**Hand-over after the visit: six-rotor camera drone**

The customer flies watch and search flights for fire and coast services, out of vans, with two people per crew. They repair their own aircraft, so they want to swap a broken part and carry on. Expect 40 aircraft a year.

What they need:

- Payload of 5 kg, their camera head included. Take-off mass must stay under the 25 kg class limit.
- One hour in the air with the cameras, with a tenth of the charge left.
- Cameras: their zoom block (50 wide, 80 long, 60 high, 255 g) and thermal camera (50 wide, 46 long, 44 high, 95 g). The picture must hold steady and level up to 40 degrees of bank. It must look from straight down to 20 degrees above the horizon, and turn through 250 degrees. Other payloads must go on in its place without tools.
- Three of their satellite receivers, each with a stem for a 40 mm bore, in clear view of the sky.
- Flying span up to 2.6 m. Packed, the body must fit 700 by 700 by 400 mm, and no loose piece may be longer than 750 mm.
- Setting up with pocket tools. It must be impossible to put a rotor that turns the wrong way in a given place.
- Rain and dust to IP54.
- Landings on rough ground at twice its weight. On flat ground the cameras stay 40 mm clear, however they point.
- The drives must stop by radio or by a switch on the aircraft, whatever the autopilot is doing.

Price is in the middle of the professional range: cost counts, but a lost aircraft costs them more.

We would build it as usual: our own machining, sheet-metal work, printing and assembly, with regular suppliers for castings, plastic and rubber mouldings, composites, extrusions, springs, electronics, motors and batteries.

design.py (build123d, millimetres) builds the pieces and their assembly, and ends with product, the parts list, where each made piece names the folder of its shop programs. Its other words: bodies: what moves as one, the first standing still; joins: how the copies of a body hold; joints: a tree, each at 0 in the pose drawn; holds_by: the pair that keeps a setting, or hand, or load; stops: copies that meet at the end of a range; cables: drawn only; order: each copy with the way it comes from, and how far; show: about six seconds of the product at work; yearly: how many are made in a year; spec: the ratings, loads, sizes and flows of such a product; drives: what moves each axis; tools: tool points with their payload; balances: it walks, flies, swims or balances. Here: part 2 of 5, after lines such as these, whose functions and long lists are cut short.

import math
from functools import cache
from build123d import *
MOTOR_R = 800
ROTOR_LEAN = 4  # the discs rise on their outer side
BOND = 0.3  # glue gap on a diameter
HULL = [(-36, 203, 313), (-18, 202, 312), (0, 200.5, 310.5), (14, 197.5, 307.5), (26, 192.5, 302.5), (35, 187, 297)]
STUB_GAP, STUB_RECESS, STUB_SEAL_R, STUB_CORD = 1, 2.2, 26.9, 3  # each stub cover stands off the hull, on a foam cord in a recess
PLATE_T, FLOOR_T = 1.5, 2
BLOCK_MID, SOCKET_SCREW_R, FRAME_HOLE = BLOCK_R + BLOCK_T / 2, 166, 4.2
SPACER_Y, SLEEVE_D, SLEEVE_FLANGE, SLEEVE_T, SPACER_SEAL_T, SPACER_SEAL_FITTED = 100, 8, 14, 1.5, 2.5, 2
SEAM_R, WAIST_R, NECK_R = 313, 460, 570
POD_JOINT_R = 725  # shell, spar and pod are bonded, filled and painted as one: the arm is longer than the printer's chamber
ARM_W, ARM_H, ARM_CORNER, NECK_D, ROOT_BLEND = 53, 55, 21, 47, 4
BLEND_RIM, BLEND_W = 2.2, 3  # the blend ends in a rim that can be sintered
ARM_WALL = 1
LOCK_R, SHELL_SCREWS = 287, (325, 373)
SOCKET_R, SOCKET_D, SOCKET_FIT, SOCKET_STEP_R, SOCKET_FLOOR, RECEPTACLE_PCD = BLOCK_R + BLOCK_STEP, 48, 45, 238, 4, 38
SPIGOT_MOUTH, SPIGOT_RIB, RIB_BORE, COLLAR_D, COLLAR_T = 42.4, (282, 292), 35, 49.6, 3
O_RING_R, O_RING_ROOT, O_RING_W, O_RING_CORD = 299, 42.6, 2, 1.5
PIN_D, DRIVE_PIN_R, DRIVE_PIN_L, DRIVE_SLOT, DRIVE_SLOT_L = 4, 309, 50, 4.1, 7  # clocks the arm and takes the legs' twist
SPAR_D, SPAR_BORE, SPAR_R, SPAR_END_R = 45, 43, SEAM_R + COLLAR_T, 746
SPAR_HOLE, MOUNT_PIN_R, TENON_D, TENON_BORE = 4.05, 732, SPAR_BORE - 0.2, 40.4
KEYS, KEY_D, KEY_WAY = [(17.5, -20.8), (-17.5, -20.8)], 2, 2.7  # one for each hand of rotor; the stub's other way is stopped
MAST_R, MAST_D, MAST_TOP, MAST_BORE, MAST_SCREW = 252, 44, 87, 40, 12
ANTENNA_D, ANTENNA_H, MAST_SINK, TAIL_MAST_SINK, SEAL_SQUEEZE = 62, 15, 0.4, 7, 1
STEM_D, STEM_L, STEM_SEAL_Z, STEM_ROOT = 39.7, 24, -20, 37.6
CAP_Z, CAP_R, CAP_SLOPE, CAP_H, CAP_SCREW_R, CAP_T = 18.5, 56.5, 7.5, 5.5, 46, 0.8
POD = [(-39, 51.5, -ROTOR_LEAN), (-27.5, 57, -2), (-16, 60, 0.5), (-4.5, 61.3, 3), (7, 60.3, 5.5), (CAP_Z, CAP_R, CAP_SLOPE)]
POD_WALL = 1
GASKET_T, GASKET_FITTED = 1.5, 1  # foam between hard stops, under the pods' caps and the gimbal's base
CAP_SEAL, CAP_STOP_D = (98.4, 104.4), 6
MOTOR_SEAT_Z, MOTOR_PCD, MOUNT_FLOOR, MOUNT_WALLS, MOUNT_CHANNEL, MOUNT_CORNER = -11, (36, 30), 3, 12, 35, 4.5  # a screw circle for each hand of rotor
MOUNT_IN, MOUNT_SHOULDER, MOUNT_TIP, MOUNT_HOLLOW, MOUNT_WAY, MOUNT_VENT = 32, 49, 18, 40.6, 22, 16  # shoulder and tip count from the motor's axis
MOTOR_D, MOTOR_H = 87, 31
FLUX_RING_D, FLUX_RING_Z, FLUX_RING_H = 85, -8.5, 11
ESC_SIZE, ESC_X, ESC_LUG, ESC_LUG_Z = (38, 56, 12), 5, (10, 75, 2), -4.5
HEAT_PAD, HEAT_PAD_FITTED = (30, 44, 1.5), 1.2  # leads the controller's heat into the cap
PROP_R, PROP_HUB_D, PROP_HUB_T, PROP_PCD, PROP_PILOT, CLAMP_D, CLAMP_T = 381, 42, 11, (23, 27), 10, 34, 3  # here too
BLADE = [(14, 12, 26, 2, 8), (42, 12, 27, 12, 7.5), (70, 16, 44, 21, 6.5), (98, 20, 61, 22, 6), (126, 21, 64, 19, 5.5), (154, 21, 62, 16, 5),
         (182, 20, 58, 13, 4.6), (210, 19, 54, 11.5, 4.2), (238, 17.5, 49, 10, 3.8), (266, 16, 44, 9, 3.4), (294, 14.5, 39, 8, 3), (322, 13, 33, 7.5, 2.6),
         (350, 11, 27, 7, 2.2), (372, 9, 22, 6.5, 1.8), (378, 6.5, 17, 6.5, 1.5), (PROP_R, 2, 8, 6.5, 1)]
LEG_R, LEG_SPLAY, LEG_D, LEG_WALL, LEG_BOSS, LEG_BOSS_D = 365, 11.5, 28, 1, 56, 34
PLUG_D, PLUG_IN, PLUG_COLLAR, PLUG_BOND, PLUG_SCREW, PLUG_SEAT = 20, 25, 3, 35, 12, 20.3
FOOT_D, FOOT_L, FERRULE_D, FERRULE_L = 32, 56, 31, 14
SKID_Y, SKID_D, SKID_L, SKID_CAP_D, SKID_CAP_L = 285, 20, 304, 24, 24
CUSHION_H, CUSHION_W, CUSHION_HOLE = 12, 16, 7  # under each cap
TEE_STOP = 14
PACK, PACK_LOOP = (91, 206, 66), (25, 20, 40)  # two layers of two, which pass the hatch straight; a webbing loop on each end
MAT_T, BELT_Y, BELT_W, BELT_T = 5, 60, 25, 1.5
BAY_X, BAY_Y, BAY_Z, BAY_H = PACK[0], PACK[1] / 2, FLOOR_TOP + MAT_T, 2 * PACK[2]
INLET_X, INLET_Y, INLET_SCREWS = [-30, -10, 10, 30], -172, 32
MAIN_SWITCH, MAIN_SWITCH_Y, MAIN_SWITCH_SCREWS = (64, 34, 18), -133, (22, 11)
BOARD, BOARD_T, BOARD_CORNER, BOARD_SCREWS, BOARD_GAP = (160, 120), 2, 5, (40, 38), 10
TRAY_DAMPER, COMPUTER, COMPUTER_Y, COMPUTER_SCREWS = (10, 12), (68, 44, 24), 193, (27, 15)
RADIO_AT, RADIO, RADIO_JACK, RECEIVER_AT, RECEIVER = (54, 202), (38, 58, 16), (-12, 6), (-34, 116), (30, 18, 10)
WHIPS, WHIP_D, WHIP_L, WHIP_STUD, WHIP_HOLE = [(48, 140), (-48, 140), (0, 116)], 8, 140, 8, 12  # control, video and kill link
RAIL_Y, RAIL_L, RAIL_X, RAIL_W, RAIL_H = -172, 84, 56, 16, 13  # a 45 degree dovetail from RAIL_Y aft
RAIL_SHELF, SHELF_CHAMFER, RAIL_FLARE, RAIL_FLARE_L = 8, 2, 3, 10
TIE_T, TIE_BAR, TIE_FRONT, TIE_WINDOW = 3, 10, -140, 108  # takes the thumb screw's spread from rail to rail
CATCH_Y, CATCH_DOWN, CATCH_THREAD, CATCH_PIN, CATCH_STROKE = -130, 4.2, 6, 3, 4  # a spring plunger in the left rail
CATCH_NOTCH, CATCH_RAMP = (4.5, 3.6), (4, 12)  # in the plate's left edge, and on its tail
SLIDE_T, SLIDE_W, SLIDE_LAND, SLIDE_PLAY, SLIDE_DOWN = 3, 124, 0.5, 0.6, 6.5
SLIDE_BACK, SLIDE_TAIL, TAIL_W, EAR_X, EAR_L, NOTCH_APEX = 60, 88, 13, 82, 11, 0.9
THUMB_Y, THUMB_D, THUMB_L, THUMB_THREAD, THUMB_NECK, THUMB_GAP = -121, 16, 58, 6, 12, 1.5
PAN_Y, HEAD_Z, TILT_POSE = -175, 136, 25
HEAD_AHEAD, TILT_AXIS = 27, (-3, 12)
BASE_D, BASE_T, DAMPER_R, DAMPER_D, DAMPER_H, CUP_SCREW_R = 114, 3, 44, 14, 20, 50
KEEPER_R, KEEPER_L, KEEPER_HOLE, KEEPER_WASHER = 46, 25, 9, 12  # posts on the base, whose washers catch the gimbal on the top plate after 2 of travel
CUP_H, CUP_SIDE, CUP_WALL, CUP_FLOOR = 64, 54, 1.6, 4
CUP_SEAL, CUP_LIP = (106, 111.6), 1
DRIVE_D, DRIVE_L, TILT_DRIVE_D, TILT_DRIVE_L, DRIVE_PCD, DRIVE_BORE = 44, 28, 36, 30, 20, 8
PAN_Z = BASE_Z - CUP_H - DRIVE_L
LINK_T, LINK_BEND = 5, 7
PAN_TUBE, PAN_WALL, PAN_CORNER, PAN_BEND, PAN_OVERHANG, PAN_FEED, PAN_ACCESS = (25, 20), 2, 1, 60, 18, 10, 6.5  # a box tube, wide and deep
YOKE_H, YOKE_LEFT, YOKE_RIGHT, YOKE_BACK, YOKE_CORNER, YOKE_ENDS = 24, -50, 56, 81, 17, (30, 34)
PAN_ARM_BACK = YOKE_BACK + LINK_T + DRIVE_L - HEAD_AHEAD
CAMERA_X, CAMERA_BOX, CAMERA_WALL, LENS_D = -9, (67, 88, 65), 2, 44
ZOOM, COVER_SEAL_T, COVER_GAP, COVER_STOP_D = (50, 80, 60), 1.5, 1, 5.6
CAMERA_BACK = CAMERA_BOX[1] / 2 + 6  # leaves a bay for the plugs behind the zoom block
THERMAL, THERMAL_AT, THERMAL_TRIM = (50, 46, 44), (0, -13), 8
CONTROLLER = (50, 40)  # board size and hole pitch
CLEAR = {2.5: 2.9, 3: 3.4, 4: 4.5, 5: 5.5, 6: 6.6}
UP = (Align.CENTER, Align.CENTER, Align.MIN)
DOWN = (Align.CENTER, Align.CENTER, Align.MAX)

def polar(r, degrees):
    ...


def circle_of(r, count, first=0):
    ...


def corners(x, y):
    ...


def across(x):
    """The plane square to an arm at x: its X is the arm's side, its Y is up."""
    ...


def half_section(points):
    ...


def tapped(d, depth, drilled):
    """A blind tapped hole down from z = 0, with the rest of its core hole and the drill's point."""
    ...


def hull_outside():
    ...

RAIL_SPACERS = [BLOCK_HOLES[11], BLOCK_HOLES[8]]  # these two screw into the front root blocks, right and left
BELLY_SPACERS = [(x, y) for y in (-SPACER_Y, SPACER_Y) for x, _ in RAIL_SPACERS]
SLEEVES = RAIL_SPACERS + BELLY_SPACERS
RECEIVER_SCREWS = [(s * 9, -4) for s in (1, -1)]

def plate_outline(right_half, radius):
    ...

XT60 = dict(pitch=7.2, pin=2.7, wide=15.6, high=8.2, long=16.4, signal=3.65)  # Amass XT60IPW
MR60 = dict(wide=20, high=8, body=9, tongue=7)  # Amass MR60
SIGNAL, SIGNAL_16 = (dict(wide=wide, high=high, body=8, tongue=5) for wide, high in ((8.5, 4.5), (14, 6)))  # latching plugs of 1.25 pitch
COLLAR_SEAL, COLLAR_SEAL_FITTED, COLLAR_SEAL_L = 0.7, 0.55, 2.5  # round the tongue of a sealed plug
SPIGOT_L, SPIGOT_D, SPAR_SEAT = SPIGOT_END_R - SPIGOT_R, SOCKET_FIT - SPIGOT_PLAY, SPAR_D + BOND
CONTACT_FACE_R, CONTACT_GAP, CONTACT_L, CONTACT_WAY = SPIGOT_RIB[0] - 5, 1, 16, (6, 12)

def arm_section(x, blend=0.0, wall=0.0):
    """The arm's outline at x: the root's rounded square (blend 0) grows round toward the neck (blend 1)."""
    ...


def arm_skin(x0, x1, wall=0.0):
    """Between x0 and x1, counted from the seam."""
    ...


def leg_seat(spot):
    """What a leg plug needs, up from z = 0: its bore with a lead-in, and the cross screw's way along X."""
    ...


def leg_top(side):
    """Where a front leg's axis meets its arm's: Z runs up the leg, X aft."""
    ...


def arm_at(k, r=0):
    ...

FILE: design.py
def make_arm_shell(leg=0):
    """Along X from the seam. leg: 1 or -1 gives the right or left front arm, with the boss for its leg."""
    length, first, second = (r - SEAM_R for r in (NECK_R, *SHELL_SCREWS))
    seat = arm_at(5 if leg > 0 else 4, SEAM_R).inverse() * leg_top(leg)
    with BuildPart() as shell:
        add(arm_skin(0.4, length))
        if leg:
            with Locations(seat):
                add(half_turn([(0, 0), (LEG_BOSS_D / 2 + 4, 0), (LEG_BOSS_D / 2 + 4, -20), (LEG_BOSS_D / 2, -40), (LEG_BOSS_D / 2, 1 - LEG_BOSS), (LEG_BOSS_D / 2 - 1, -LEG_BOSS), (0, -LEG_BOSS)]))
            add(seat * Pos(0, 0, -LEG_BOSS) * leg_seat(LEG_BOSS_D / 2 - 1), mode=Mode.SUBTRACT)
        with BuildPart(mode=Mode.SUBTRACT):
            add(arm_skin(9, length - 35, ARM_WALL))
            with Locations((first, 0, 0), (second, 0, 0)):
                Cylinder(6, ARM_H, align=UP, mode=Mode.SUBTRACT)
            if leg:
                with Locations((LEG_R - SEAM_R, 0, 0)):
                    Box(LEG_BOSS_D + 12, ARM_H, ARM_H, align=DOWN, mode=Mode.SUBTRACT)
        collar, spar = (COLLAR_D + BOND) / 2, SPAR_SEAT / 2
        with BuildSketch():
            Polygon((0, 0), (length + 1, 0), (length + 1, spar), (COLLAR_T + 1, spar), (COLLAR_T + 0.3, spar + 0.7), (COLLAR_T + 0.3, collar), (1, collar), (0, collar + 0.7), align=None)
        revolve(axis=Axis.X, mode=Mode.SUBTRACT)
        with Locations(*[(x, 0, ARM_H / 2) for x in (first, second)]):
            Hole(CLEAR[4] / 2, 6)
        with Locations(*[across(0) * Pos(*at) for at in KEYS]):
            Cylinder(KEY_D / 2 + 0.05, 8, align=UP, mode=Mode.SUBTRACT)
    return shell.part


def half_turn(points):
    with BuildPart() as body:
        revolve(half_section(points), Axis.Z)
    return body.part


def make_right_leg_shell():
    return make_arm_shell(1)


def make_left_leg_shell():
    with BuildPart() as shell:
        add(make_arm_shell(-1))
    return shell.part


def hull_at_stub(k, out):
    """The hull as arm k's stub meets it, moved out along the arm; x = 0 is the seam."""
    return Pos(out - SEAM_R, 0, 0) * Rot(0, 0, -60 * k) * hull_outside()


@cache
def stub_cover(k):
    """Covers the socket of arm k between the hull, which it blends into, and the seam at x = 0. It comes out with its socket. The side ones carry an antenna mast."""
    hull = hull_at_stub(k, STUB_GAP)
    lock, mast, root = LOCK_R - SEAM_R, MAST_R - SEAM_R, HULL[0][1] - SEAM_R
    with BuildPart() as cover:
        extrude(arm_section(-0.2), amount=-135)
        add(Pos(BLEND_RIM, 0, 0) * hull & Solid.make_box(140, 80, 80, Plane((-140, -40, -40))))
        fillet([e for e in cover.edges(Select.NEW) if e.center().X > -135], ROOT_BLEND)
        extrude(arm_section(0, 0, -BLEND_W), amount=-135, mode=Mode.INTERSECT)
        if k == 0:
            with Locations((mast, 0, 0)):
                Cylinder(MAST_D / 2, MAST_TOP, align=UP)
            extrude(arm_section(lock - 7, 0, ARM_WALL), amount=root - lock + 12, mode=Mode.SUBTRACT)
            with Locations((mast, 0, 10)):
                add(half_turn([(0, 0), (MAST_BORE / 2, 0), (MAST_BORE / 2, MAST_TOP - 10.5), (MAST_BORE / 2 + 0.5, MAST_TOP - 10), (0, MAST_TOP - 10)]), mode=Mode.SUBTRACT)
            for side in (1, -1):
                with Locations(Plane((mast, side * MAST_D / 2, MAST_TOP - MAST_SCREW), z_dir=(0, side, 0))):
                    CounterBoreHole(CLEAR[4] / 2, 4, MAST_SINK, 5)
        add(hull, mode=Mode.SUBTRACT)
        add(hull_at_stub(k, STUB_RECESS) & Solid.make_cylinder(STUB_SEAL_R + STUB_CORD / 2, 140, across(-140)), mode=Mode.SUBTRACT)
        split(bisect_by=across(-130))
        extrude(arm_section(-8, 0, ARM_WALL), amount=lock + 13, mode=Mode.SUBTRACT)
        bore = (SOCKET_D + BOND) / 2
        with BuildSketch():
            Polygon((0, 0), (0, bore), (-140, bore), (-140, 0), align=None)
        revolve(axis=Axis.X, mode=Mode.SUBTRACT)
        with Locations((lock, 0, ARM_H / 2)):
            Hole(CLEAR[5] / 2, 6)
        with Locations(*[across(0) * Pos(*at) for at in KEYS]):
            Cylinder(KEY_WAY / 2, 6.4, align=DOWN, mode=Mode.SUBTRACT)
        Box(2 * DRIVE_SLOT_L, DRIVE_PIN_L + 0.6, PIN_D + 0.6, mode=Mode.SUBTRACT)  # the drive pin's way
    return cover.part


def make_stub_cover():
    return stub_cover(1)


def make_mirrored_stub_cover():
    with BuildPart() as cover:
        add(mirror(stub_cover(1), Plane.XZ, mode=Mode.PRIVATE))
    return cover.part


def make_mast_stub():
    return stub_cover(0)


ALONG = Plane((0, 0, 0), x_dir=(0, 0, 1), z_dir=(1, 0, 0)).location  # lays a round piece's Z along the arm
MOTOR_SEAT = Rot(0, -ROTOR_LEAN, 0) * Pos(0, 0, MOTOR_SEAT_Z)  # the motor mount's underside
CAP_SEAT = Pos(0, 0, CAP_Z) * Rot(0, CAP_SLOPE, 0)
CAP_SCREWS, MOTOR_SCREWS = circle_of(CAP_SCREW_R, 4, 45), [circle_of(d / 2, 4, 45) for d in MOTOR_PCD]
CAP_UNDER, ESC_SCREWS = CAP_H - CAP_T, [(0, y) for _, y in CAP_SCREWS[::2]]
ESC_Z = CAP_UNDER - HEAT_PAD_FITTED
MOUNT_SEAT, MOUNT_END = ALONG.inverse() * Pos(MOTOR_R - SPAR_END_R, 0) * MOTOR_SEAT, MOTOR_R - SPAR_END_R + MOUNT_TIP
MOUNT_TENON = [(TENON_D / 2 - 0.5, -MOUNT_IN), (TENON_D / 2, 1 - MOUNT_IN), (TENON_D / 2, 0), (SPAR_D / 2, 0)]
MOUNT_BORE = [(MOUNT_HOLLOW / 2 + 0.2, -MOUNT_IN), (MOUNT_HOLLOW / 2, 0.3 - MOUNT_IN), (MOUNT_HOLLOW / 2, 0.5), (MOUNT_WAY / 2, 0.5)]


def beyond_shoulder(z0, z1):
    """A slab between two heights over the motor's seat, from the mount's shoulder outward."""
    return Solid.make_box(2 * MOUNT_SHOULDER, 2 * SPAR_D, z1 - z0, Plane((-MOUNT_SHOULDER, -SPAR_D, z0)))


def make_motor_mount(hand=1):
    """Along Z from the spar's end; X is up. Bonded and cross-pinned in the spar, it carries the motor under its channel."""
    with BuildPart() as mount:
        revolve(half_section([*MOUNT_TENON, (SPAR_D / 2, MOUNT_END), (0, MOUNT_END), (0, 6), (MOUNT_WAY / 2, 6), *MOUNT_BORE[::-1]]), Axis.Z)
        for z0, z1 in ((-SPAR_D, 0), (MOUNT_WALLS, SPAR_D)):
            add(MOUNT_SEAT * beyond_shoulder(z0, z1), mode=Mode.SUBTRACT)
        with BuildSketch(Plane(MOUNT_SEAT).offset(MOUNT_FLOOR)):
            RectangleRounded(2 * MOUNT_SHOULDER, MOUNT_CHANNEL, MOUNT_CORNER)
        extrude(amount=MOUNT_WALLS, mode=Mode.SUBTRACT)
        for places, d in ((MOTOR_SCREWS[hand < 0], FRAME_HOLE), ([(0, 0)], MOUNT_VENT)):
            with Locations(*[MOUNT_SEAT * Pos(*at) for at in places]):
                Hole(d / 2, MOUNT_FLOOR + 1)
        with Locations(Plane.XZ * Pos(0, MOUNT_PIN_R - SPAR_END_R)):
            Hole(PIN_D / 2, SPAR_D)
    return mount.part


def make_clockwise_motor_mount():
    return make_motor_mount(-1)


def pod_body(wall=0.0, past=0.0):
    rows = [(z, r - wall * 1.03, slope) for z, r, slope in POD]
    if past:
        rows = [(rows[0][0] - past, rows[0][1] - past * 0.55, rows[0][2]), *rows[1:-1], (rows[-1][0] + past, rows[-1][1] - past * 0.42, rows[-1][2])]
    return Solid.make_loft([Wire([Edge.make_circle(r, Plane(Pos(0, 0, z) * Rot(0, slope, 0)))]) for z, r, slope in rows])


def make_pod():
    """The motor's fairing; the origin is on the motor circle. A lip in its socket stops and clocks it on the motor mount.
    A ledge inside the cap carries its gasket, and two bars between the cap's bosses carry the speed controller."""
    ledge, inner, outer, seat = CAP_UNDER - GASKET_FITTED, CAP_SEAL[0] / 2 - 0.2, CAP_SEAL[1] / 2 + 0.2, ESC_Z + ESC_LUG_Z
    start, stop, neck, spar = POD_JOINT_R - MOTOR_R, SPAR_END_R - MOTOR_R, NECK_D / 2, SPAR_SEAT / 2
    with BuildPart() as fittings:
        with BuildSketch(Plane(CAP_SEAT).offset(-0.5)):
            with PolarLocations(CAP_SCREW_R + 7, 4, 45):
                SlotOverall(22, 8)
        extrude(amount=-5)
        with Locations(across(stop + 8)):
            Cylinder(neck + 0.6, 17, align=DOWN)
    with BuildPart() as socket:
        with BuildSketch():
            Polygon((start - 1, 0), (stop + 9, 0), (stop + 9, spar), (start + 0.4, spar), (start - 1, spar + 0.4), align=None)
        revolve(axis=Axis.X)
        add(MOTOR_SEAT * Pos(BOND / 2, 0) * beyond_shoulder(-SPAR_D, -BOND / 2), mode=Mode.SUBTRACT)
    with BuildPart() as pod:
        add(pod_body())
        with BuildSketch():
            with BuildLine():
                Polyline((start, neck), (start, 0), (stop + 4, 0), (stop + 4, neck + 1.4), (stop - 3, neck + 1.4))
                TangentArc((start, neck), (stop - 3, neck + 1.4), tangent=(1, 0))
            make_face()
        revolve(axis=Axis.X)
        add(pod_body(POD_WALL, 0.5) - fittings.part, mode=Mode.SUBTRACT)
        add(socket.part, mode=Mode.SUBTRACT)
        add(CAP_SEAT * half_turn([(inner, ledge), (outer, ledge), (CAP_R - 1.3, 0.1), (CAP_R - 0.4, -0.4), (CAP_R - 0.4, -1.5), (CAP_R - 1.5, -1.5), (outer - 0.6, ledge - 1), (inner, ledge - 1)]))
        with Locations(*[CAP_SEAT * Pos(*at, seat) for at in ESC_SCREWS]):
            Box(2 * CAP_SCREWS[0][0], 4, 5, align=DOWN)
            with Locations((ESC_X, 0)):
                Cylinder(4, 7, align=DOWN)
                Cylinder(2, 7, align=DOWN, mode=Mode.SUBTRACT)
        with Locations(*[CAP_SEAT * Pos(*at, ledge) for at in CAP_SCREWS]):
            Cylinder(4.3, 10, align=DOWN)
            Cylinder(CAP_STOP_D / 2, GASKET_FITTED, align=UP)
            Hole(2, 7)
    return pod.part


def make_pod_cap():
    """The speed controller's heat sink, in the air that the rotor draws. It lies hollow side up, with z = 0 on its floor."""
    with BuildPart() as cap:
        with BuildSketch(Plane.XZ):
            with BuildLine():
                for r, z in ((CAP_H, -CAP_T), (CAP_H - CAP_T, 0)):
                    flat = Line((0, z), (CAP_R - CAP_H, z))
                    JernArc(flat @ 1, flat % 1, r, 90)
                Line((0, -CAP_T), (0, 0))
                Line((CAP_R - CAP_T, CAP_H - CAP_T), (CAP_R, CAP_H - CAP_T))
            make_face()
        revolve(axis=Axis.Z)
        with Locations(*CAP_SCREWS):
            Hole(CLEAR[3] / 2, 2 * CAP_T)
    return cap.part


def make_cap_seal():
    return make_sleeve(*CAP_SEAL, GASKET_T)


CLAMP_PILOT, CLAMP_H = PROP_PILOT - 0.1, CLAMP_T + 4
CLAMP_TOP = [(CLAMP_PILOT / 2 - 0.5, CLAMP_H), (CLAMP_PILOT / 2, CLAMP_H - 0.5), (CLAMP_PILOT / 2, CLAMP_T), (CLAMP_D / 2, CLAMP_T)]
CLAMP_EDGE, PROP_SCREWS = [(CLAMP_D / 2, 0.5), (CLAMP_D / 2 - 0.5, 0)], [circle_of(d / 2, 4, first) for d, first in zip(PROP_PCD, (0, 45))]


def make_propeller_clamp():
    with BuildPart() as clamp:
        revolve(half_section([(0, CLAMP_H), *CLAMP_TOP, *CLAMP_EDGE, (0, 0)]), Axis.Z)
        with Locations(*PROP_SCREWS[0], *PROP_SCREWS[1]):  # it serves both hands
            Hole(CLEAR[3] / 2, 10)
    return clamp.part


# ================================================================ legs
PLUG_PIN, PLUG_TUBE, PLUG_END = PLUG_D - 0.05, LEG_D - 2 * LEG_WALL - BOND, -PLUG_COLLAR - PLUG_BOND
PLUG_HOLLOW, PLUG_HOLLOW_L, PLUG_TAP = 23, PLUG_BOND - 3, (12, 15)
PLUG_TOP = [(PLUG_PIN / 2 - 1, PLUG_IN), (PLUG_PIN / 2, PLUG_IN - 1), (PLUG_PIN / 2, 0), (LEG_D / 2, 0)]
PLUG_BOTTOM = [(PLUG_TUBE / 2 - 0.5, PLUG_END), (PLUG_TUBE / 2, PLUG_END + 0.5), (PLUG_TUBE / 2, -PLUG_COLLAR), (LEG_D / 2, -PLUG_COLLAR)]
PLUG_POINT = PLUG_END + PLUG_HOLLOW_L + PLUG_HOLLOW / 2 * math.tan(math.radians(31))


def make_leg_plug():
    """z = 0 bears on the boss; the spigot is above, the bonded end below."""
    with BuildPart() as plug:
        revolve(half_section([(0, PLUG_IN), *PLUG_TOP, *PLUG_BOTTOM[::-1], (PLUG_HOLLOW / 2, PLUG_END), (PLUG_HOLLOW / 2, PLUG_END + PLUG_HOLLOW_L), (0, PLUG_POINT)]), Axis.Z)
        with Locations(Plane((PLUG_PIN / 2, 0, PLUG_SCREW), z_dir=(1, 0, 0))):
            add(tapped(4, *PLUG_TAP), mode=Mode.SUBTRACT)
    return plug.part


FERRULE_BORE = LEG_D + 0.2
FERRULE_OUTSIDE = [(FERRULE_D / 2 - 0.5, FERRULE_L), (FERRULE_D / 2, FERRULE_L - 0.5), (FERRULE_D / 2, 0)]
FERRULE_INSIDE = [(FERRULE_BORE / 2 + 0.3, FERRULE_L), (FERRULE_BORE / 2, FERRULE_L - 0.3), (FERRULE_BORE / 2, 0)]


def make_ferrule():
    with BuildPart() as ferrule:
        revolve(half_section([*FERRULE_OUTSIDE, *FERRULE_INSIDE[::-1]]), Axis.Z)
    return ferrule.part


def make_skid_tee():
    with BuildPart() as tee:
        Cylinder(SKID_CAP_D / 2 - 0.2, 64, rotation=(0, 90, 0))
        add(half_turn([(0, -4), (9, -4), (LEG_D / 2 + 2.5, 10), (LEG_D / 2 + 2.5, 48), (0, 48)]))
        Cylinder((SKID_D + BOND) / 2, 70, rotation=(0, 90, 0), mode=Mode.SUBTRACT)
        bore = (LEG_D + BOND) / 2
        add(half_turn([(0, 5), (7, 5), (bore - 2, TEE_STOP), (bore, TEE_STOP), (bore, 47.3), (bore + 0.7, 48), (0, 48)]), mode=Mode.SUBTRACT)
    return tee.part


# ================================================================ payload mount and gimbal
RAIL_SCREWS = [(x - RAIL_X, y - RAIL_Y) for x, y in (RAIL_SPACERS[0], BELLY_SPACERS[0])]
RAIL_THREAD, RAIL_ROOF, RAIL_APEX = (SLIDE_W / 2 - RAIL_X, THUMB_Y - RAIL_Y), SLIDE_DOWN - SLIDE_T, SLIDE_W / 2 + SLIDE_LAND - RAIL_X
CATCH_AT, CATCH_IN, CATCH_TAP = (-RAIL_W, CATCH_Y - RAIL_Y, -CATCH_DOWN), RAIL_W - RAIL_APEX, 12


def dovetail_rail(apex):
    """z = 0 lies on the tie, x = 0 is its inner face, y = 0 its flared mouth; the shelf before the mouth takes the plate first."""
    with BuildPart() as rail:
        with BuildSketch():
            with Locations((0, -RAIL_SHELF)):
                RectangleRounded(RAIL_W, RAIL_SHELF + RAIL_L, 2, align=(Align.MIN, Align.MIN))
        extrude(amount=-RAIL_H)
        with BuildSketch(Plane.YZ):
            Polygon((0, -RAIL_ROOF), (SHELF_CHAMFER - RAIL_SHELF, -RAIL_ROOF), (-RAIL_SHELF, SHELF_CHAMFER - RAIL_ROOF), (-RAIL_SHELF, -RAIL_H), (0, -RAIL_H), align=None)
        extrude(amount=RAIL_W, both=True, mode=Mode.SUBTRACT)
        for turn in (0, math.degrees(math.atan2(RAIL_FLARE, RAIL_FLARE_L))):
            with BuildSketch(Plane(Pos(apex, RAIL_FLARE_L, -RAIL_ROOF) * Rot(0, 0, turn) * Plane.XZ.location)):
                Polygon((0, 0), (-RAIL_H, 0), (-RAIL_H, -RAIL_H), align=None)
            extrude(amount=RAIL_L, both=True, mode=Mode.SUBTRACT)
        with Locations(*RAIL_SCREWS):
            Hole(FRAME_HOLE / 2, 20)
    return rail.part


def make_payload_rail():
    """The right rail, with the thumb screw's thread and the slide's play."""
    with BuildPart() as rail:
        add(dovetail_rail(RAIL_APEX + SLIDE_PLAY))
        with Locations(RAIL_THREAD):
            Hole(THUMB_THREAD / 2, 20)
    return rail.part


def make_fixed_rail():
    """The left rail, which the plate is wedged into, with the catch's thread."""
    with BuildPart() as rail:
        add(mirror(dovetail_rail(RAIL_APEX), Plane.YZ, mode=Mode.PRIVATE))
        with Locations(Plane(CATCH_AT, z_dir=(-1, 0, 0))):
            add(tapped(CATCH_THREAD, CATCH_TAP, RAIL_W + 1), mode=Mode.SUBTRACT)
    return rail.part


def make_rail_tie():
    """Lies between belly and rails, on their four screws; the keeper washers run into its open front."""
    (x, front), (_, back), side = RAIL_SPACERS[0], BELLY_SPACERS[0], RAIL_X + RAIL_W
    front, back = front - SLEEVE_FLANGE / 2, back + SLEEVE_FLANGE / 2
    with BuildPart() as tie:
        with BuildSketch():
            add(plate_outline([(TIE_WINDOW / 2 - 4, TIE_FRONT), (x - SLEEVE_FLANGE / 2, front), (side, front), (side, back)], 3))
            with Locations((0, (TIE_FRONT + back) / 2)):
                RectangleRounded(TIE_WINDOW, back - TIE_FRONT - 2 * TIE_BAR, 5, mode=Mode.SUBTRACT)
            with Locations(*SLEEVES[:4]):
                Circle(FRAME_HOLE / 2, mode=Mode.SUBTRACT)
        extrude(amount=TIE_T)
    return tie.part


THUMB_APEX, THUMB_TIP, THUMB_RELIEF, THUMB_ROOT = THUMB_GAP + RAIL_H - RAIL_ROOF + NOTCH_APEX, 1.2, 1.5, 4.6
THUMB_SHANK, THUMB_CONE = THUMB_APEX - THUMB_TIP, THUMB_APEX - THUMB_THREAD / 2
THUMB_TOP = [(THUMB_TIP, THUMB_SHANK), (THUMB_THREAD / 2, THUMB_CONE), (THUMB_THREAD / 2, 0), (THUMB_NECK / 2, 0), (THUMB_NECK / 2, -8), (THUMB_D / 2, -10)]
THUMB_END = [(THUMB_D / 2, 1 - THUMB_L), (THUMB_D / 2 - 1, -THUMB_L)]


def make_thumb_screw():
    """Its cone bears in the plate's notch and wedges it up and into the far rail; its shoulder never seats."""
    with BuildPart() as screw:
        revolve(half_section([(0, THUMB_SHANK), *THUMB_TOP, *THUMB_END, (0, -THUMB_L)]), Axis.Z)
        revolve(half_section([(THUMB_ROOT / 2, 0), (THUMB_THREAD, 0), (THUMB_THREAD, THUMB_RELIEF), (THUMB_ROOT / 2, THUMB_RELIEF)]), Axis.Z, mode=Mode.SUBTRACT)
    return screw.part


DAMPERS, CUP_SCREWS, DRIVE_SCREWS = circle_of(DAMPER_R, 6), circle_of(CUP_SCREW_R, 3, 90), circle_of(DRIVE_PCD / 2, 4, 45)
KEEPERS = circle_of(KEEPER_R, 3, 30)


EAR_Y, EAR_RELIEF, NOTCH_AT = RAIL_Y - PAN_Y, (4, 5), (SLIDE_W / 2, THUMB_Y - PAN_Y)


def payload_plate_blank():
    """The origin is on the pan axis. The ear on the right stops on its rail, and bars the plate from going in backwards.
    The ramp on the left tail pushes the catch back, which then drops into its notch."""
    half, front = SLIDE_W / 2, EAR_Y - EAR_L
    with BuildSketch() as blank:
        Polygon((-half, front), (EAR_X, front), (EAR_X, EAR_Y), (half, EAR_Y), (half, SLIDE_TAIL), (half - TAIL_W, SLIDE_TAIL), (half - TAIL_W, SLIDE_BACK),
                (TAIL_W - half, SLIDE_BACK), (TAIL_W - half, SLIDE_TAIL), (CATCH_RAMP[0] - half, SLIDE_TAIL), (-half, SLIDE_TAIL - CATCH_RAMP[1]), align=None)
        fillet([v for v in blank.vertices() if abs(v.X - half) + abs(v.Y - EAR_Y) > 0.01], 3)
        Circle(BASE_D / 2)
        with Locations((half, EAR_Y)):
            Rectangle(*EAR_RELIEF, align=(Align.MAX, Align.MIN), mode=Mode.SUBTRACT)  # the bevel's run-out
        with Locations((-half, CATCH_Y - PAN_Y)):
            Rectangle(*CATCH_NOTCH, align=(Align.MIN, Align.CENTER), mode=Mode.SUBTRACT)
        Circle(28, mode=Mode.SUBTRACT)
        for places, d in ((DAMPERS, CLEAR[3]), (KEEPERS, KEEPER_HOLE)):
            with Locations(*places):
                Circle(d / 2, mode=Mode.SUBTRACT)
        with Locations(*CUP_SCREWS):
            Circle(3.5, mode=Mode.SUBTRACT)  # the key's way to the cup screws
    return blank.sketch


def make_payload_plate():
    bevel = SLIDE_T - SLIDE_LAND
    with BuildPart() as plate:
        extrude(payload_plate_blank(), amount=SLIDE_T, dir=(0, 0, 1))
        for side, start in ((1, EAR_Y + 1), (-1, EAR_Y - EAR_L)):
            with BuildSketch(Plane.XZ.offset(-start)):
                Polygon((side * (SLIDE_W / 2 - bevel), 0), (side * SLIDE_W / 2, 0), (side * SLIDE_W / 2, bevel), align=None)
            extrude(amount=SLIDE_TAIL - start, dir=(0, 1, 0), mode=Mode.SUBTRACT)
        with Locations(NOTCH_AT):
            Cone(SLIDE_T + NOTCH_APEX, 0, SLIDE_T + NOTCH_APEX, align=UP, mode=Mode.SUBTRACT)
    return plate.part


def make_gimbal_base():
    """The cup's lid; a screw or a damper's stud shuts each of its holes."""
    with BuildPart() as base:
        Cylinder(BASE_D / 2, BASE_T, align=UP)
        with Locations(*DAMPERS):
            Hole(1.5, 5)
        with Locations(*CUP_SCREWS, *KEEPERS):
            Hole(CLEAR[3] / 2, 5)
    return base.part


CONTROLLER_Z, CUP_PORTS, CUP_PORT_D = -34, [(-20, -43), (90, -29)], 10  # cable ports, which pass the plugs: angle and height
PAN_PLUG_X, PAN_PLUG_HOLE = 16, 7


def make_gimbal_cup():
    r, w, low, ledge = BASE_D / 2, CUP_WALL, DRIVE_D / 2 + 2, CUP_SEAL[0] / 2 - 0.2
    with BuildPart() as cup:
        with BuildSketch(Plane.XZ) as section:
            Polygon((0, 0), (r, 0), (r, -CUP_SIDE), (low, -CUP_H), (0, -CUP_H), align=None)
            fillet([v for v in section.vertices() if abs(v.Y + CUP_SIDE) < 0.01], 6)
        revolve(axis=Axis.Z)
        with BuildPart(mode=Mode.SUBTRACT):
            with BuildSketch(Plane.XZ) as section:
                Polygon((0, 0), (ledge, 0), (ledge, -2.5), (r - w, -5), (r - w, 1 - CUP_SIDE), (low + 2, CUP_FLOOR - CUP_H), (0, CUP_FLOOR - CUP_H), align=None)
                fillet([v for v in section.vertices() if abs(v.Y + CUP_SIDE - 1) < 0.01], 6 - w)
            revolve(axis=Axis.Z)
            with BuildSketch():
                with PolarLocations(CUP_SCREW_R + 4, 3, 90):
                    SlotOverall(16.6, 8.6)
            extrude(amount=-10, mode=Mode.SUBTRACT)
            with Locations(*[(*at, CONTROLLER_Z) for at in corners(CONTROLLER[1] / 2, CONTROLLER[1] / 2)]):
                Cylinder(4, CUP_H, align=DOWN, mode=Mode.SUBTRACT)
        with Locations(*CUP_SCREWS, *[(*at, CONTROLLER_Z) for at in corners(CONTROLLER[1] / 2, CONTROLLER[1] / 2)]):
            Cylinder(2, 8, align=DOWN, mode=Mode.SUBTRACT)
        with Locations(*[(*at, -CUP_H) for at in DRIVE_SCREWS]):
            Hole(CLEAR[3] / 2, CUP_FLOOR + 1)
        with Locations((0, 0, -CUP_H)):
            Hole(DRIVE_BORE / 2, CUP_FLOOR + 1)  # cable way
        with Locations((PAN_PLUG_X, 0, -CUP_H)):
            Hole(PAN_PLUG_HOLE / 2, CUP_FLOOR + 1)
        add(half_turn([(ledge, 0), (r - CUP_LIP, 0), (r - CUP_LIP, -GASKET_FITTED), (ledge, -GASKET_FITTED)]), mode=Mode.SUBTRACT)  # the gasket's seat
        with Locations(*[Plane((*polar(r, angle), z), z_dir=(*polar(1, angle), 0)) for angle, z in CUP_PORTS]):
            Hole(CUP_PORT_D / 2, 3)
    return cup.part


def make_cup_seal():
    return make_sleeve(*CUP_SEAL, GASKET_T)


def motor_face(diameter, waist, length, bore=DRIVE_BORE, screws=DRIVE_SCREWS):
    """One leg of a bent link: round about a motor or bearing at the origin, and a strip of that waist along +X."""
    with BuildSketch() as face:
        Circle(diameter / 2)
        Rectangle(length, waist, align=(Align.MIN, Align.CENTER))
        fillet([v for v in face.vertices() if abs(abs(v.Y) - waist / 2) < 0.01 and v.X < length - 0.01], 8)
        Circle(bore / 2, mode=Mode.SUBTRACT)
        if screws:
            with Locations(*screws):
                Circle(CLEAR[3] / 2, mode=Mode.SUBTRACT)
    return face.sketch


PAN_DROP, PAN_MID = PAN_Z - HEAD_Z, PAN_TUBE[1] / 2
PAN_LEGS = (PAN_OVERHANG + PAN_ARM_BACK + PAN_MID - PAN_BEND, PAN_DROP - PAN_MID - PAN_BEND + PAN_OVERHANG)  # the straights before and after the bend
PAN_SEATS = [Plane.XY, Plane((0, PAN_ARM_BACK, -PAN_DROP), x_dir=(1, 0, 0), z_dir=(0, -1, 0))]  # of the pan and the roll motor


def make_pan_arm():
    """z = 0 lies on the pan motor; the roll motor sits on its hanging leg. The motors' leads run inside, and their screws go in through the far wall."""
    start = Vector(0, -PAN_OVERHANG, -PAN_MID)
    with BuildPart() as arm:
        with BuildLine(Plane.YZ) as path:
            top = Line((start.Y, start.Z), (start.Y + PAN_LEGS[0], start.Z))
            bend = JernArc(top @ 1, top % 1, PAN_BEND, -90)
            Line(bend @ 1, bend @ 1 + (bend % 1) * PAN_LEGS[1])
        with BuildSketch(Plane(start, x_dir=(1, 0, 0), z_dir=(0, 1, 0))):
            RectangleRounded(*PAN_TUBE, PAN_CORNER)
            Rectangle(*[side - 2 * PAN_WALL for side in PAN_TUBE], mode=Mode.SUBTRACT)
        sweep(path=path.line)
        with Locations(*PAN_SEATS):
            Hole(PAN_FEED / 2, PAN_MID)
            with Locations(*DRIVE_SCREWS):
                Hole(CLEAR[3] / 2, PAN_MID)
            with Locations(*[(*at, -PAN_TUBE[1]) for at in DRIVE_SCREWS]):
                Hole(PAN_ACCESS / 2, PAN_MID)
    return arm.part


YOKE_SET = LINK_BEND * math.tan(math.radians(22.5))  # what each 45 degree bend takes from a straight

YOKE_ARM = YOKE_BACK - YOKE_CORNER - YOKE_SET
YOKE_SLANT = YOKE_CORNER * math.sqrt(2) - 2 * YOKE_SET
YOKE_BACKS = (-YOKE_LEFT - YOKE_CORNER - YOKE_SET, YOKE_RIGHT - YOKE_CORNER - YOKE_SET)
PIVOT_BEARING, PIVOT_SEAT = (4, 9, 4), 8.99  # bearing 684 in an N7 seat


def make_roll_yoke():
    """The origin is where roll and tilt cross."""
    with BuildPart() as yoke:
        with BuildSketch() as plan:
            for grow, mode in ((LINK_T, Mode.ADD), (0, Mode.SUBTRACT)):
                with BuildSketch(mode=mode) as outline:
                    left, right, back, cut = YOKE_LEFT - grow, YOKE_RIGHT + grow, YOKE_BACK + grow, YOKE_CORNER + grow * (2 - math.sqrt(2))
                    Polygon((left, 30), (right, 30), (right, back - cut), (right - cut, back), (left + cut, back), (left, back - cut), align=None)
                    fillet([v for v in outline.vertices() if v.Y > 31], LINK_BEND + grow)
        extrude(amount=YOKE_H / 2, both=True)
        extrude(Plane((YOKE_RIGHT, 0, 0), x_dir=(0, 1, 0), z_dir=(1, 0, 0)) * motor_face(YOKE_ENDS[1], YOKE_H, 30), amount=LINK_T)
        extrude(Plane((YOKE_LEFT, 0, 0), x_dir=(0, 1, 0), z_dir=(-1, 0, 0)) * motor_face(YOKE_ENDS[0], YOKE_H, 30, PIVOT_SEAT, None), amount=LINK_T)
        with Locations(Plane.XZ.offset(-YOKE_BACK)):
            Hole(DRIVE_BORE / 2, 6)
            with Locations(*DRIVE_SCREWS):
                Hole(CLEAR[3] / 2, 6)
    return yoke.part


CAMERA_FACE = YOKE_RIGHT - TILT_DRIVE_L  # where the tilt motor bears
CAMERA_LEFT, CAMERA_RIGHT = CAMERA_X - CAMERA_BOX[0] / 2, CAMERA_X + CAMERA_BOX[0] / 2
COVER_SCREWS = [(CAMERA_X + x, z) for x, z in corners(CAMERA_BOX[0] / 2 - 4.5, CAMERA_BOX[2] / 2 - 4.5)]
ZOOM_SCREWS = [(CAMERA_X, y) for y in (-20, 20)]
THERMAL_LEFT = THERMAL_AT[0] - THERMAL[0] / 2
THERMAL_SCREWS = [(THERMAL_AT[1] + y, CAMERA_BOX[2] / 2 + THERMAL[2] / 2 + 4) for y in (-12, 12)]
PIVOT_GAP, ZOOM_PLUG_Z, PORT_Y = 1, 10, ZOOM[1] / 2 + 4.5
LINK_PORT, LINK_PORT_D, LOOP_PORT, LOOP_PORT_D = (CAMERA_X - 8, PORT_Y), 4, (CAMERA_X + 12, PORT_Y), 6  # notches open to the back: the leads are laid in with their plugs on


def port_notch(d):
    with BuildSketch() as notch:
        Circle(d / 2)
        Rectangle(d, CAMERA_BACK - PORT_Y, align=(Align.CENTER, Align.MIN))
    return notch.sketch


def make_camera_housing():
    """The lens is level with the origin and looks along -Y; the tilt axis lies above it."""
    wide, long, high = CAMERA_BOX
    with BuildPart() as housing:
        with BuildSketch(Plane.XZ.offset(-CAMERA_BACK)):
            with Locations((CAMERA_X, 0)):
                RectangleRounded(wide, high, 4.5)
        extrude(amount=CAMERA_BACK + long / 2)
        chamfer(housing.edges().group_by(Axis.Y)[0], 1.5)
        with Locations(Plane((CAMERA_X, -long / 2, 0), z_dir=(0, -1, 0))):
            Cone(LENS_D / 2 + 4, LENS_D / 2 + 2.5, 4, align=UP)
        with Locations(across(CAMERA_RIGHT) * Pos(*TILT_AXIS)):
            Cylinder(TILT_DRIVE_D / 2 - 2, CAMERA_FACE - CAMERA_RIGHT, align=UP)
        with Locations(across(CAMERA_LEFT) * Pos(*TILT_AXIS)):
            Cylinder(5.5, CAMERA_LEFT - YOKE_LEFT - PIVOT_GAP, align=DOWN)
        with BuildSketch(across(THERMAL_LEFT)) as cheek:
            with Locations((THERMAL_AT[1], high / 2 - 1)):
                Trapezoid(54, 36, 78, align=(Align.CENTER, Align.MIN))
            fillet(cheek.vertices().group_by(Axis.Y)[-1], 6)
        extrude(amount=-5)
        with BuildSketch(Plane.XZ.offset(-CAMERA_BACK)):
            with Locations((CAMERA_X, 0)):
                RectangleRounded(wide - 2 * CAMERA_WALL, high - 2 * CAMERA_WALL, 2.5)
            with Locations(*COVER_SCREWS):
                Rectangle(7, 7, mode=Mode.SUBTRACT)
        extrude(amount=CAMERA_BACK + long / 2 - CAMERA_WALL, mode=Mode.SUBTRACT)
        with Locations(*[Plane((x, CAMERA_BACK + COVER_GAP, z), z_dir=(0, 1, 0)) for x, z in COVER_SCREWS]):
            Cylinder(COVER_STOP_D / 2, COVER_GAP, align=DOWN)  # sets the seal's squeeze
            Cylinder(1.75, 7, align=DOWN, mode=Mode.SUBTRACT)
        with Locations(Plane((CAMERA_X, -long / 2 - 4, 0), z_dir=(0, -1, 0))):
            CounterBoreHole(LENS_D / 2 - 2, LENS_D / 2 + 0.15, 3, 7)
        with Locations(*[across(CAMERA_FACE) * Pos(*TILT_AXIS) * Pos(*at) for at in DRIVE_SCREWS]):
            Hole(CLEAR[3] / 2, 100)
        with Locations(across(YOKE_LEFT + PIVOT_GAP) * Pos(*TILT_AXIS)):
            Cylinder(2, 6.5, align=UP, mode=Mode.SUBTRACT)
        with BuildSketch(across(THERMAL_LEFT)):
            with Locations(*THERMAL_SCREWS):
                SlotCenterToCenter(THERMAL_TRIM, CLEAR[3])  # the thermal camera slides to trim the balance
        extrude(amount=-6, mode=Mode.SUBTRACT)
        with Locations(*[(*at, -high / 2) for at in ZOOM_SCREWS]):
            Hole(CLEAR[3] / 2, 3)
        for at, d in ((LINK_PORT, LINK_PORT_D), (LOOP_PORT, LOOP_PORT_D)):
            extrude(Pos(*at, high / 2) * port_notch(d), amount=CAMERA_WALL, dir=(0, 0, -1), mode=Mode.SUBTRACT)
    return housing.part


def camera_back(hole, thickness):
    with BuildPart() as back:
        with BuildSketch():
            RectangleRounded(CAMERA_BOX[0], CAMERA_BOX[2], 4.5)
            with Locations(*[(x - CAMERA_X, z) for x, z in COVER_SCREWS]):
                Circle(hole / 2, mode=Mode.SUBTRACT)
        extrude(amount=thickness)
    return back.part


def make_camera_cover():
    return camera_back(CLEAR[2.5], PLATE_T)


def make_cover_seal():
    return camera_back(COVER_STOP_D, COVER_SEAL_T)


# ================================================================ bought: rotor drive
def make_motor_base(hand=1):
    """z = 0 bears on the motor mount; the motor hangs below."""
    r = MOTOR_D / 2
    with BuildPart() as base:
        revolve(half_section([(10.5, 0), (23, 0), (23, -1), (r - 1, -1), (r - 1, -3), (23, -3), (23, -7.5), (13, -7.5), (13, -22), (10.5, -22), (10.5, -17), (9.5, -17), (9.5, -8), (10.5, -8)]), Axis.Z)
        with BuildSketch():
            with PolarLocations(33, 8, 22.5):
                RectangleRounded(13, 14, 3)
        extrude(amount=-3, mode=Mode.SUBTRACT)
        with Locations(*MOTOR_SCREWS[hand < 0]):
            Hole(2, 6.5)
    return base.part


def make_motor_stator():
    with BuildPart() as stator:
        with BuildSketch(Plane.XY.offset(-9)):
            Circle(27)
            with PolarLocations(32.5, 36):
                Rectangle(13, 2.4)
            Circle(13, mode=Mode.SUBTRACT)
            with PolarLocations(19, 6):
                Circle(4.5, mode=Mode.SUBTRACT)
        extrude(amount=-10)
    return stator.part


def make_motor_winding():
    with BuildPart() as winding:
        with BuildSketch(Plane.XY.offset(-6.5)):
            Circle(28.3)
            with PolarLocations(32.6, 36):
                Rectangle(9.8, 4.6)
            Circle(27.1, mode=Mode.SUBTRACT)
        extrude(amount=-15)
        with BuildSketch(Plane.XY.offset(-9)):
            with PolarLocations(32.5, 36):
                Rectangle(13, 2.4)
        extrude(amount=-10, mode=Mode.SUBTRACT)
    return winding.part


def make_motor_bell(hand=1):
    r, face, seat, ledge = MOTOR_D / 2, -MOTOR_H, FLUX_RING_D / 2, FLUX_RING_Z - FLUX_RING_H
    with BuildPart() as bell:
        revolve(half_section([(0, -0.5), (7.3, -0.5), (7.3, -3), (6, -3), (6, -22), (7.3, -22), (7.3, -23), (16, -23), (18, -24.5), (r - 2, -23), (r - 2, ledge), (seat, ledge), (seat, -5), (r, -5),
                              (r, -24), (r - 2, -26), (19, -28), (16, face), (PROP_PILOT / 2 - 0.03, face), (PROP_PILOT / 2 - 0.03, face - 4.5), (PROP_PILOT / 2 - 0.5, face - 5), (0, face - 5)]), Axis.Z)
        with BuildSketch(Plane.XY.offset(-22.5)):
            with PolarLocations(30, 8, 22.5):
                Trapezoid(22, 16, 70, rotation=90)
        extrude(amount=-8, mode=Mode.SUBTRACT)
        with Locations(*[(*at, face) for at in PROP_SCREWS[hand < 0]]):
            Hole(1.5, 7.2)
    return bell.part


def make_motor_magnets():
    """42 magnets, 1.5 thick, bonded in the steel ring that closes their flux."""
    with BuildPart() as magnets:
        with BuildSketch(Plane.XY.offset(FLUX_RING_Z)):
            Circle(FLUX_RING_D / 2)
            Circle(39.4, mode=Mode.SUBTRACT)
            with PolarLocations(39.8, 42):
                Rectangle(2.2, 1, mode=Mode.SUBTRACT)
        extrude(amount=-FLUX_RING_H)
    return magnets.part


def make_sleeve(bore, outside, length):
    with BuildPart() as sleeve:
        with BuildSketch():
            Circle(outside / 2)
            Circle(bore / 2, mode=Mode.SUBTRACT)
        extrude(amount=length)
    return sleeve.part


def make_propeller(hand=1):
    """z = 0 bears on the motor. hand 1 turns anticlockwise from above."""
    sections = []
    for r, lead, chord, pitch, thick in BLADE:
        along, up = Vector(0, -hand * polar(1, pitch)[0], -polar(1, pitch)[1]), Vector(0, -hand * polar(1, pitch)[1], polar(1, pitch)[0])
        nose = Vector(r, hand * lead, -5.5 + min(r - 14, 56) / 28)
        spot = lambda u, v: nose + along * (u * chord) + up * (v * thick)
        camber = min(r / 400, 0.3)
        back = Edge.make_spline([spot(0, 0), spot(0.08, 0.32 + camber / 2), spot(0.33, 0.5 + camber), spot(0.7, 0.32 + camber * 0.7), spot(1, 0.08)])
        face = Edge.make_spline([spot(1, -0.08), spot(0.7, camber * 0.7 - 0.32), spot(0.33, camber - 0.5), spot(0.08, camber / 2 - 0.32), spot(0, 0)])
        sections.append(Wire([back, Edge.make_line(spot(1, 0.08), spot(1, -0.08)), face]))
    blade = Solid.make_loft(sections)
    with BuildPart() as propeller:
        Cylinder(PROP_HUB_D / 2, PROP_HUB_T, align=DOWN)
        with PolarLocations(0, 3):
            add(blade)
        Hole(PROP_PILOT / 2, 20)
        with Locations(*PROP_SCREWS[hand < 0]):
            Hole(1.6, 20)
    return propeller.part


def mouth(at, way, wide=(1, 0, 0)):
    """The place of a plug that stands out from a point along way."""
    return Plane(at, x_dir=wide, z_dir=Vector(wide).cross(Vector(way))).location


def plug_pocket(size):
    with BuildPart() as pocket:
        with BuildSketch(Plane.XZ):
            RectangleRounded(size["wide"] - 2, size["high"] - 2, 1)
        extrude(amount=size.get("tongue", 8) + 0.5)
    return pocket.part


def tongue_collar(size, thickness):
    with BuildPart() as collar:
        with BuildSketch(Plane.XZ):
            RectangleRounded(size["wide"] - 2 + 2 * thickness, size["high"] - 2 + 2 * thickness, 1 + thickness)
        extrude(amount=COLLAR_SEAL_L)
    return collar.part


def make_collar_seal(size):
    with BuildPart() as seal:
        add(tongue_collar(size, COLLAR_SEAL))
        add(plug_pocket(size), mode=Mode.SUBTRACT)
    return seal.part


PHASE_Y = 12.5
ESC_INPUT, ESC_OUTPUT = (mouth((s * ESC_SIZE[0] / 2, y, -ESC_SIZE[2] / 2), (s, 0, 0), (0, 1, 0)) for s, y in ((-1, 0), (1, PHASE_Y)))


def make_speed_controller():
    """z = 0 is its metal back. Both sockets are at its sides, in reach when the cap is off."""
    with BuildPart() as esc:
        with BuildSketch():
            RectangleRounded(*ESC_SIZE[:2], 4)
        extrude(amount=-ESC_SIZE[2])
        with BuildSketch(Plane.XY.offset(ESC_LUG_Z)):
            SlotOverall(ESC_LUG[1], ESC_LUG[0], rotation=90)
            with Locations(*ESC_SCREWS):
                Circle(1.6, mode=Mode.SUBTRACT)
        extrude(amount=ESC_LUG[2])
        for at, size in ((ESC_INPUT, XT60), (ESC_OUTPUT, MR60)):
            add([at * plug_pocket(size), at * tongue_collar(size, COLLAR_SEAL_FITTED)], mode=Mode.SUBTRACT)
    return esc.part


def make_heat_pad():
    with BuildPart() as pad:
        Box(*HEAT_PAD, align=UP)
    return pad.part


def make_spar():
    """Along Z from its inner end; X is up. It comes cut to length and drilled in one jig, which sets the rotor's axis."""
    with BuildPart() as spar:
        add(make_sleeve(SPAR_BORE, SPAR_D, SPAR_END_R - SPAR_R))
        with Locations(*[Plane((SPAR_D / 2, 0, r - SPAR_R), z_dir=(1, 0, 0)) for r in SHELL_SCREWS]):
            Hole(SPAR_HOLE / 2, 4)
        with Locations(Plane.XZ * Pos(0, MOUNT_PIN_R - SPAR_R)):
            Hole(PIN_D / 2, SPAR_D)
    return spar.part


def make_arm_contact():
    """Its mouth is at z = 0, toward -Z."""
    with BuildPart() as contact:
        with BuildSketch():
            RectangleRounded(XT60["high"], XT60["wide"], 1.5)
        extrude(amount=CONTACT_L)
        with BuildSketch():
            RectangleRounded(XT60["high"] - 2, XT60["wide"] - 2, 1)
        extrude(amount=8.5, mode=Mode.SUBTRACT)
    return contact.part


def make_o_ring(bore):
    with BuildPart() as ring:
        Torus((bore + O_RING_CORD) / 2, O_RING_CORD / 2)
    return ring.part


def make_rubber_end(outside, bore, length, nose):
    """A foot or skid cap; z = 0 is its floor, which the tube's end bears on."""
    with BuildPart() as end:
        with Locations((0, 0, -nose)):
            Cylinder(outside / 2, length, align=UP)
        fillet(end.edges().sort_by(Axis.Z)[0], min(nose, outside / 2 - 0.01))
        Cylinder(bore / 2, length, align=UP, mode=Mode.SUBTRACT)
    return end.part


def make_skid_cap():
    """Its cushion lies toward +X."""
    nose, low = 3, SKID_CAP_D / 2 + CUSHION_H
    with BuildPart() as cap:
        with BuildSketch():
            SlotCenterPoint(((low - CUSHION_W / 2) / 2, 0), (0, 0), CUSHION_W)
            with Locations((SKID_CAP_D / 2 + CUSHION_H / 2 - 0.5, 0)):
                Circle(CUSHION_HOLE / 2, mode=Mode.SUBTRACT)
            Circle(SKID_D / 2 + 1, mode=Mode.SUBTRACT)
        extrude(amount=SKID_CAP_L - nose)
        add(make_rubber_end(SKID_CAP_D, SKID_D - 0.6, SKID_CAP_L, nose))
    return cap.part


# ================================================================ bought: supply and avionics
def make_battery():
    with BuildPart() as pack:
        Box(*PACK, align=UP)
        fillet(pack.edges().filter_by(Axis.Y), 4)
        chamfer(pack.faces().filter_by(Axis.Y).edges(), 2)
        wide, out, high = PACK_LOOP
        with BuildSketch(Plane.YZ):
            with Locations((0, PACK[2] / 2)):
                RectangleRounded(PACK[1] + 2 * out, high, 12)
                RectangleRounded(PACK[1] + 2 * (out - BELT_T), high - 2 * BELT_T, 12 - BELT_T, mode=Mode.SUBTRACT)
        extrude(amount=wide / 2, both=True)
    return pack.part


def make_battery_belt(keep=Keep.BOTTOM):
    """The run through the floor plate's slots; Keep.TOP gives the free end, as it is buckled over the packs."""
    inside = (2 * BAY_X, BAY_H + MAT_T + FLOOR_T - 0.3)
    with BuildPart() as belt:
        with BuildSketch(Plane.XZ):
            with Locations((0, inside[1] / 2)):
                RectangleRounded(inside[0] + 2 * BELT_T, inside[1] + 2 * BELT_T, 1 + BELT_T)
                RectangleRounded(*inside, 1, mode=Mode.SUBTRACT)
        extrude(amount=BELT_W / 2, both=True)
        with Locations((0, 0, inside[1] + BELT_T)):
            Box(30, BELT_W, 4, align=UP)
        split(bisect_by=Plane.XY.offset(inside[1] - 10), keep=keep)
    return belt.part


def make_battery_socket():
    with BuildPart() as socket:
        with BuildSketch():
            SlotOverall(INLET_SCREWS + 9, 15, rotation=90)
        extrude(amount=3)
        with BuildSketch(Plane.XY.offset(-16)):
            RectangleRounded(11.2, 22.2, 1)
        extrude(amount=21)
        with BuildSketch(Plane.XY.offset(5)):
            RectangleRounded(9, 20, 1)
        extrude(amount=-11, mode=Mode.SUBTRACT)
        with Locations(*corners(0, INLET_SCREWS / 2)[:2]):
            Hole(1.6, 4)
    return socket.part


def make_battery_plug():
    with BuildPart() as plug:
        with BuildSketch():
            RectangleRounded(11.2, 22.2, 2)
        extrude(amount=20)
        with BuildSketch():
            RectangleRounded(9 + PLUG_GRIP, 20 + PLUG_GRIP, 1)
        extrude(amount=-10.5)
    return plug.part


def make_board_socket(size):
    """Lies on the board with its mouth toward +Y; the origin is between its pins."""
    with BuildPart() as socket:
        with BuildSketch(Plane.XZ.offset(3)):
            RectangleRounded(size["wide"], size["high"], 1, align=(Align.CENTER, Align.MIN))
        extrude(amount=-3 - size["long"])
        with BuildSketch(Plane.XZ.offset(-size["long"])):
            with Locations((0, size["high"] / 2)):
                RectangleRounded(size["wide"] - 2, size["high"] - 2, 1)
        extrude(amount=8.5, mode=Mode.SUBTRACT)
        if "pin" in size:
            with GridLocations(size["pitch"], 0, 2, 1):
                Cylinder(size["pin"] / 2 - 0.1, BOARD_T + 1, align=DOWN)
    return socket.part


BOARD_PLUG_L, PLUG_GRIP = 12, 0.06


def make_board_plug(size):
    with BuildPart() as plug:
        with BuildSketch(Plane.XZ):
            RectangleRounded(size["wide"], size["high"], 1.5)
        extrude(amount=-size.get("body", BOARD_PLUG_L))
        with BuildSketch(Plane.XZ):
            RectangleRounded(size["wide"] - 2 + PLUG_GRIP, size["high"] - 2 + PLUG_GRIP, 1)
        extrude(amount=size.get("tongue", 8))
    return plug.part


MAIN_SWITCH_PLUGS = [mouth((s * MAIN_SWITCH[0] / 2, 0, 7), (s, 0, 0), (0, 1, 0)) for s in (1, -1)]  # current signal, on and off lines
RECEIVER_PLUGS = [mouth((-RECEIVER[0] / 2, 3, 6), (-1, 0, 0), (0, 1, 0)), mouth((4, RECEIVER[1] / 2, 6), (0, 1, 0))]  # on and off lines, stop switch
RECEIVER_SUPPLY = mouth((RECEIVER[0] / 2, 3, 6), (1, 0, 0), (0, 1, 0))
STOP_INPUT = mouth((MAIN_SWITCH[0] / 2, 10, 7), (1, 0, 0), (0, 1, 0))  # on the main switch, for the stop switch's own off line
COMPUTER_PLUGS = [mouth((x, s * COMPUTER[1] / 2, 6), (0, s, 0)) for s, row in ((-1, (18, -18)), (1, (21, -21, -7, 7))) for x in row]  # side antennas; radios, tail antenna, lamp
COMPUTER_LOOM, ANTENNA_PLUG = mouth((0, -COMPUTER[1] / 2, 6), (0, -1, 0)), mouth((0, 0, -STEM_L), (0, 0, -1))


def sealed_module(size, screws, plugs):
    with BuildPart() as module:
        with BuildSketch():
            RectangleRounded(*size[:2], 2)
        extrude(amount=size[2])
        with Locations(*screws):
            Hole(1.5, 6)
        with Locations(*plugs):
            add(plug_pocket(SIGNAL), mode=Mode.SUBTRACT)
    return module.part


def make_main_switch():
    with BuildPart() as switch:
        add(sealed_module(MAIN_SWITCH, corners(*MAIN_SWITCH_SCREWS), [*MAIN_SWITCH_PLUGS, STOP_INPUT]))
        with BuildSketch(Plane.XY.offset(MAIN_SWITCH[2])):
            with GridLocations(5, 0, 8, 1):
                Rectangle(2.5, MAIN_SWITCH[1] - 8)
        extrude(amount=-4, mode=Mode.SUBTRACT)
    return switch.part


def make_kill_receiver():
    return sealed_module(RECEIVER, RECEIVER_SCREWS, [*RECEIVER_PLUGS, RECEIVER_SUPPLY])


def make_whip():
    """z = 0 bears under the floor plate, which is its ground plane."""
    with BuildPart() as whip:
        revolve(half_section([(0, WHIP_STUD), (WHIP_D / 2, WHIP_STUD), (WHIP_D / 2, 0), (6, 0), (6, -8), (WHIP_D / 2, -14), (WHIP_D / 2, -WHIP_L), (0, -WHIP_L)]), Axis.Z)
        fillet(whip.edges().filter_by(GeomType.CIRCLE).sort_by(Axis.Z)[0], 3)
    return whip.part


def make_flight_computer():
    with BuildPart() as computer:
        with BuildSketch():
            RectangleRounded(*COMPUTER[:2], 4)
        extrude(amount=12)
        with BuildSketch(Plane.XY.offset(12)):
            RectangleRounded(38, 38, 3)
        extrude(amount=COMPUTER[2] - 12)
        for places, size in ((COMPUTER_PLUGS, SIGNAL), ([COMPUTER_LOOM], SIGNAL_16)):
            with Locations(*places):
                add(plug_pocket(size), mode=Mode.SUBTRACT)
        with Locations(*corners(*COMPUTER_SCREWS)):
            Hole(1.5, 6)
    return computer.part


def make_radio():
    with BuildPart() as radio:
        with BuildSketch():
            RectangleRounded(*RADIO[:2], 3)
        extrude(amount=RADIO[2])
        with BuildSketch(Plane.XY.offset(RADIO[2])):
            with GridLocations(5, 0, 6, 1):
                Rectangle(2.5, RADIO[1] - 10)
        extrude(amount=-2, mode=Mode.SUBTRACT)
        with Locations((0, RADIO_JACK[0], RADIO[2] - 2)):
            Cylinder(4, RADIO_JACK[1] + 2, align=UP)  # SMA jack with the antenna lead's nut
        with Locations((0, 20), (0, -20)):
            Hole(1.5, 6)
    return radio.part


def make_antenna():
    with BuildPart() as antenna:
        Cylinder(ANTENNA_D / 2, ANTENNA_H, align=UP)
        fillet(antenna.edges().sort_by(Axis.Z)[-1], 5)
        Cylinder(STEM_D / 2, STEM_L, align=DOWN)
        add(Pos(0, 0, STEM_SEAL_Z - O_RING_W / 2) * make_sleeve(STEM_ROOT, ANTENNA_D, O_RING_W), mode=Mode.SUBTRACT)
        with Locations(*[Plane((0, s * MAST_BORE / 2, -MAST_SCREW), z_dir=(0, s, 0)) for s in (1, -1)]):
            Hole(2, 9)
        add(ANTENNA_PLUG * plug_pocket(SIGNAL), mode=Mode.SUBTRACT)
    return antenna.part


def make_panel_part(thread, head, high, deep):
    """A sealed part for a panel hole: its head above z = 0, its threaded body below."""
    with BuildPart() as part:
        Cylinder(head / 2, 2, align=UP)
        Cylinder(thread / 2 - 1, high, align=UP)
        fillet(part.edges().sort_by(Axis.Z)[-1], 1)
        Cylinder(thread / 2, deep, align=DOWN)
    return part.part


def make_payload_socket():
    with BuildPart() as socket:
        add(make_panel_part(12, 17, 8, 12))
        with Locations((0, 0, 8)):
            Hole(3, 7)
    return socket.part


def make_payload_plug():
    with BuildPart() as plug:
        revolve(half_section([(0, -6), (3, -6), (3, 0), (6.5, 0), (6.5, 12), (3.5, 20), (0, 20)]), Axis.Z)
    return plug.part


def make_grommet(bore, hole, panel, lip=2):
    with BuildPart() as grommet:
        b, h = bore / 2, hole / 2
        revolve(half_section([(b, -lip), (h + lip, -lip), (h + 1.5 * lip, 0), (h, 0), (h, panel), (h + 1.5 * lip, panel), (h + lip, panel + lip), (b, panel + lip)]), Axis.Z)
    return grommet.part


def make_notch_grommet(bore, hole):
    """Slit to take its lead; it slides into a notch of the camera housing, and the cover's seal shuts over its flat back."""
    with BuildPart() as grommet:
        extrude(port_notch(hole), amount=CAMERA_WALL, dir=(0, 0, 1))
        for z in (-1, CAMERA_WALL):
            extrude(Pos(0, 0, z) * port_notch(hole + 3), amount=1, dir=(0, 0, 1))
        Hole(bore / 2, CAMERA_WALL + 2)
    return grommet.part


SHAFT_LEADS = 1.3  # each side of the pan axis


def make_shaft_seal():
    """Slit to take two leads; it is pushed into the cup's floor, and its flange is above z = 0."""
    with BuildPart() as seal:
        revolve(half_section([(0, 1), (5.5, 1), (5.5, 0), (DRIVE_BORE / 2 + 0.2, 0), (DRIVE_BORE / 2 + 0.2, 1 - CUP_FLOOR), (DRIVE_BORE / 2 - 0.3, 0.5 - CUP_FLOOR), (0, 0.5 - CUP_FLOOR)]), Axis.Z)
        with GridLocations(2 * SHAFT_LEADS, 0, 2, 1):
            Hole(1, CUP_FLOOR)
    return seal.part


def make_tube_cap():
    """Its head is above z = 0."""
    with BuildPart() as cap:
        Box(*PAN_TUBE, 1.5, align=UP)
        chamfer(cap.edges().group_by(Axis.Z)[-1], 0.8)
        Box(*[side - 2 * PAN_WALL + PLUG_GRIP for side in PAN_TUBE], 5, align=DOWN)
        Box(*[side - 2 * PAN_WALL - 3 for side in PAN_TUBE], 5, align=DOWN, mode=Mode.SUBTRACT)
    return cap.part
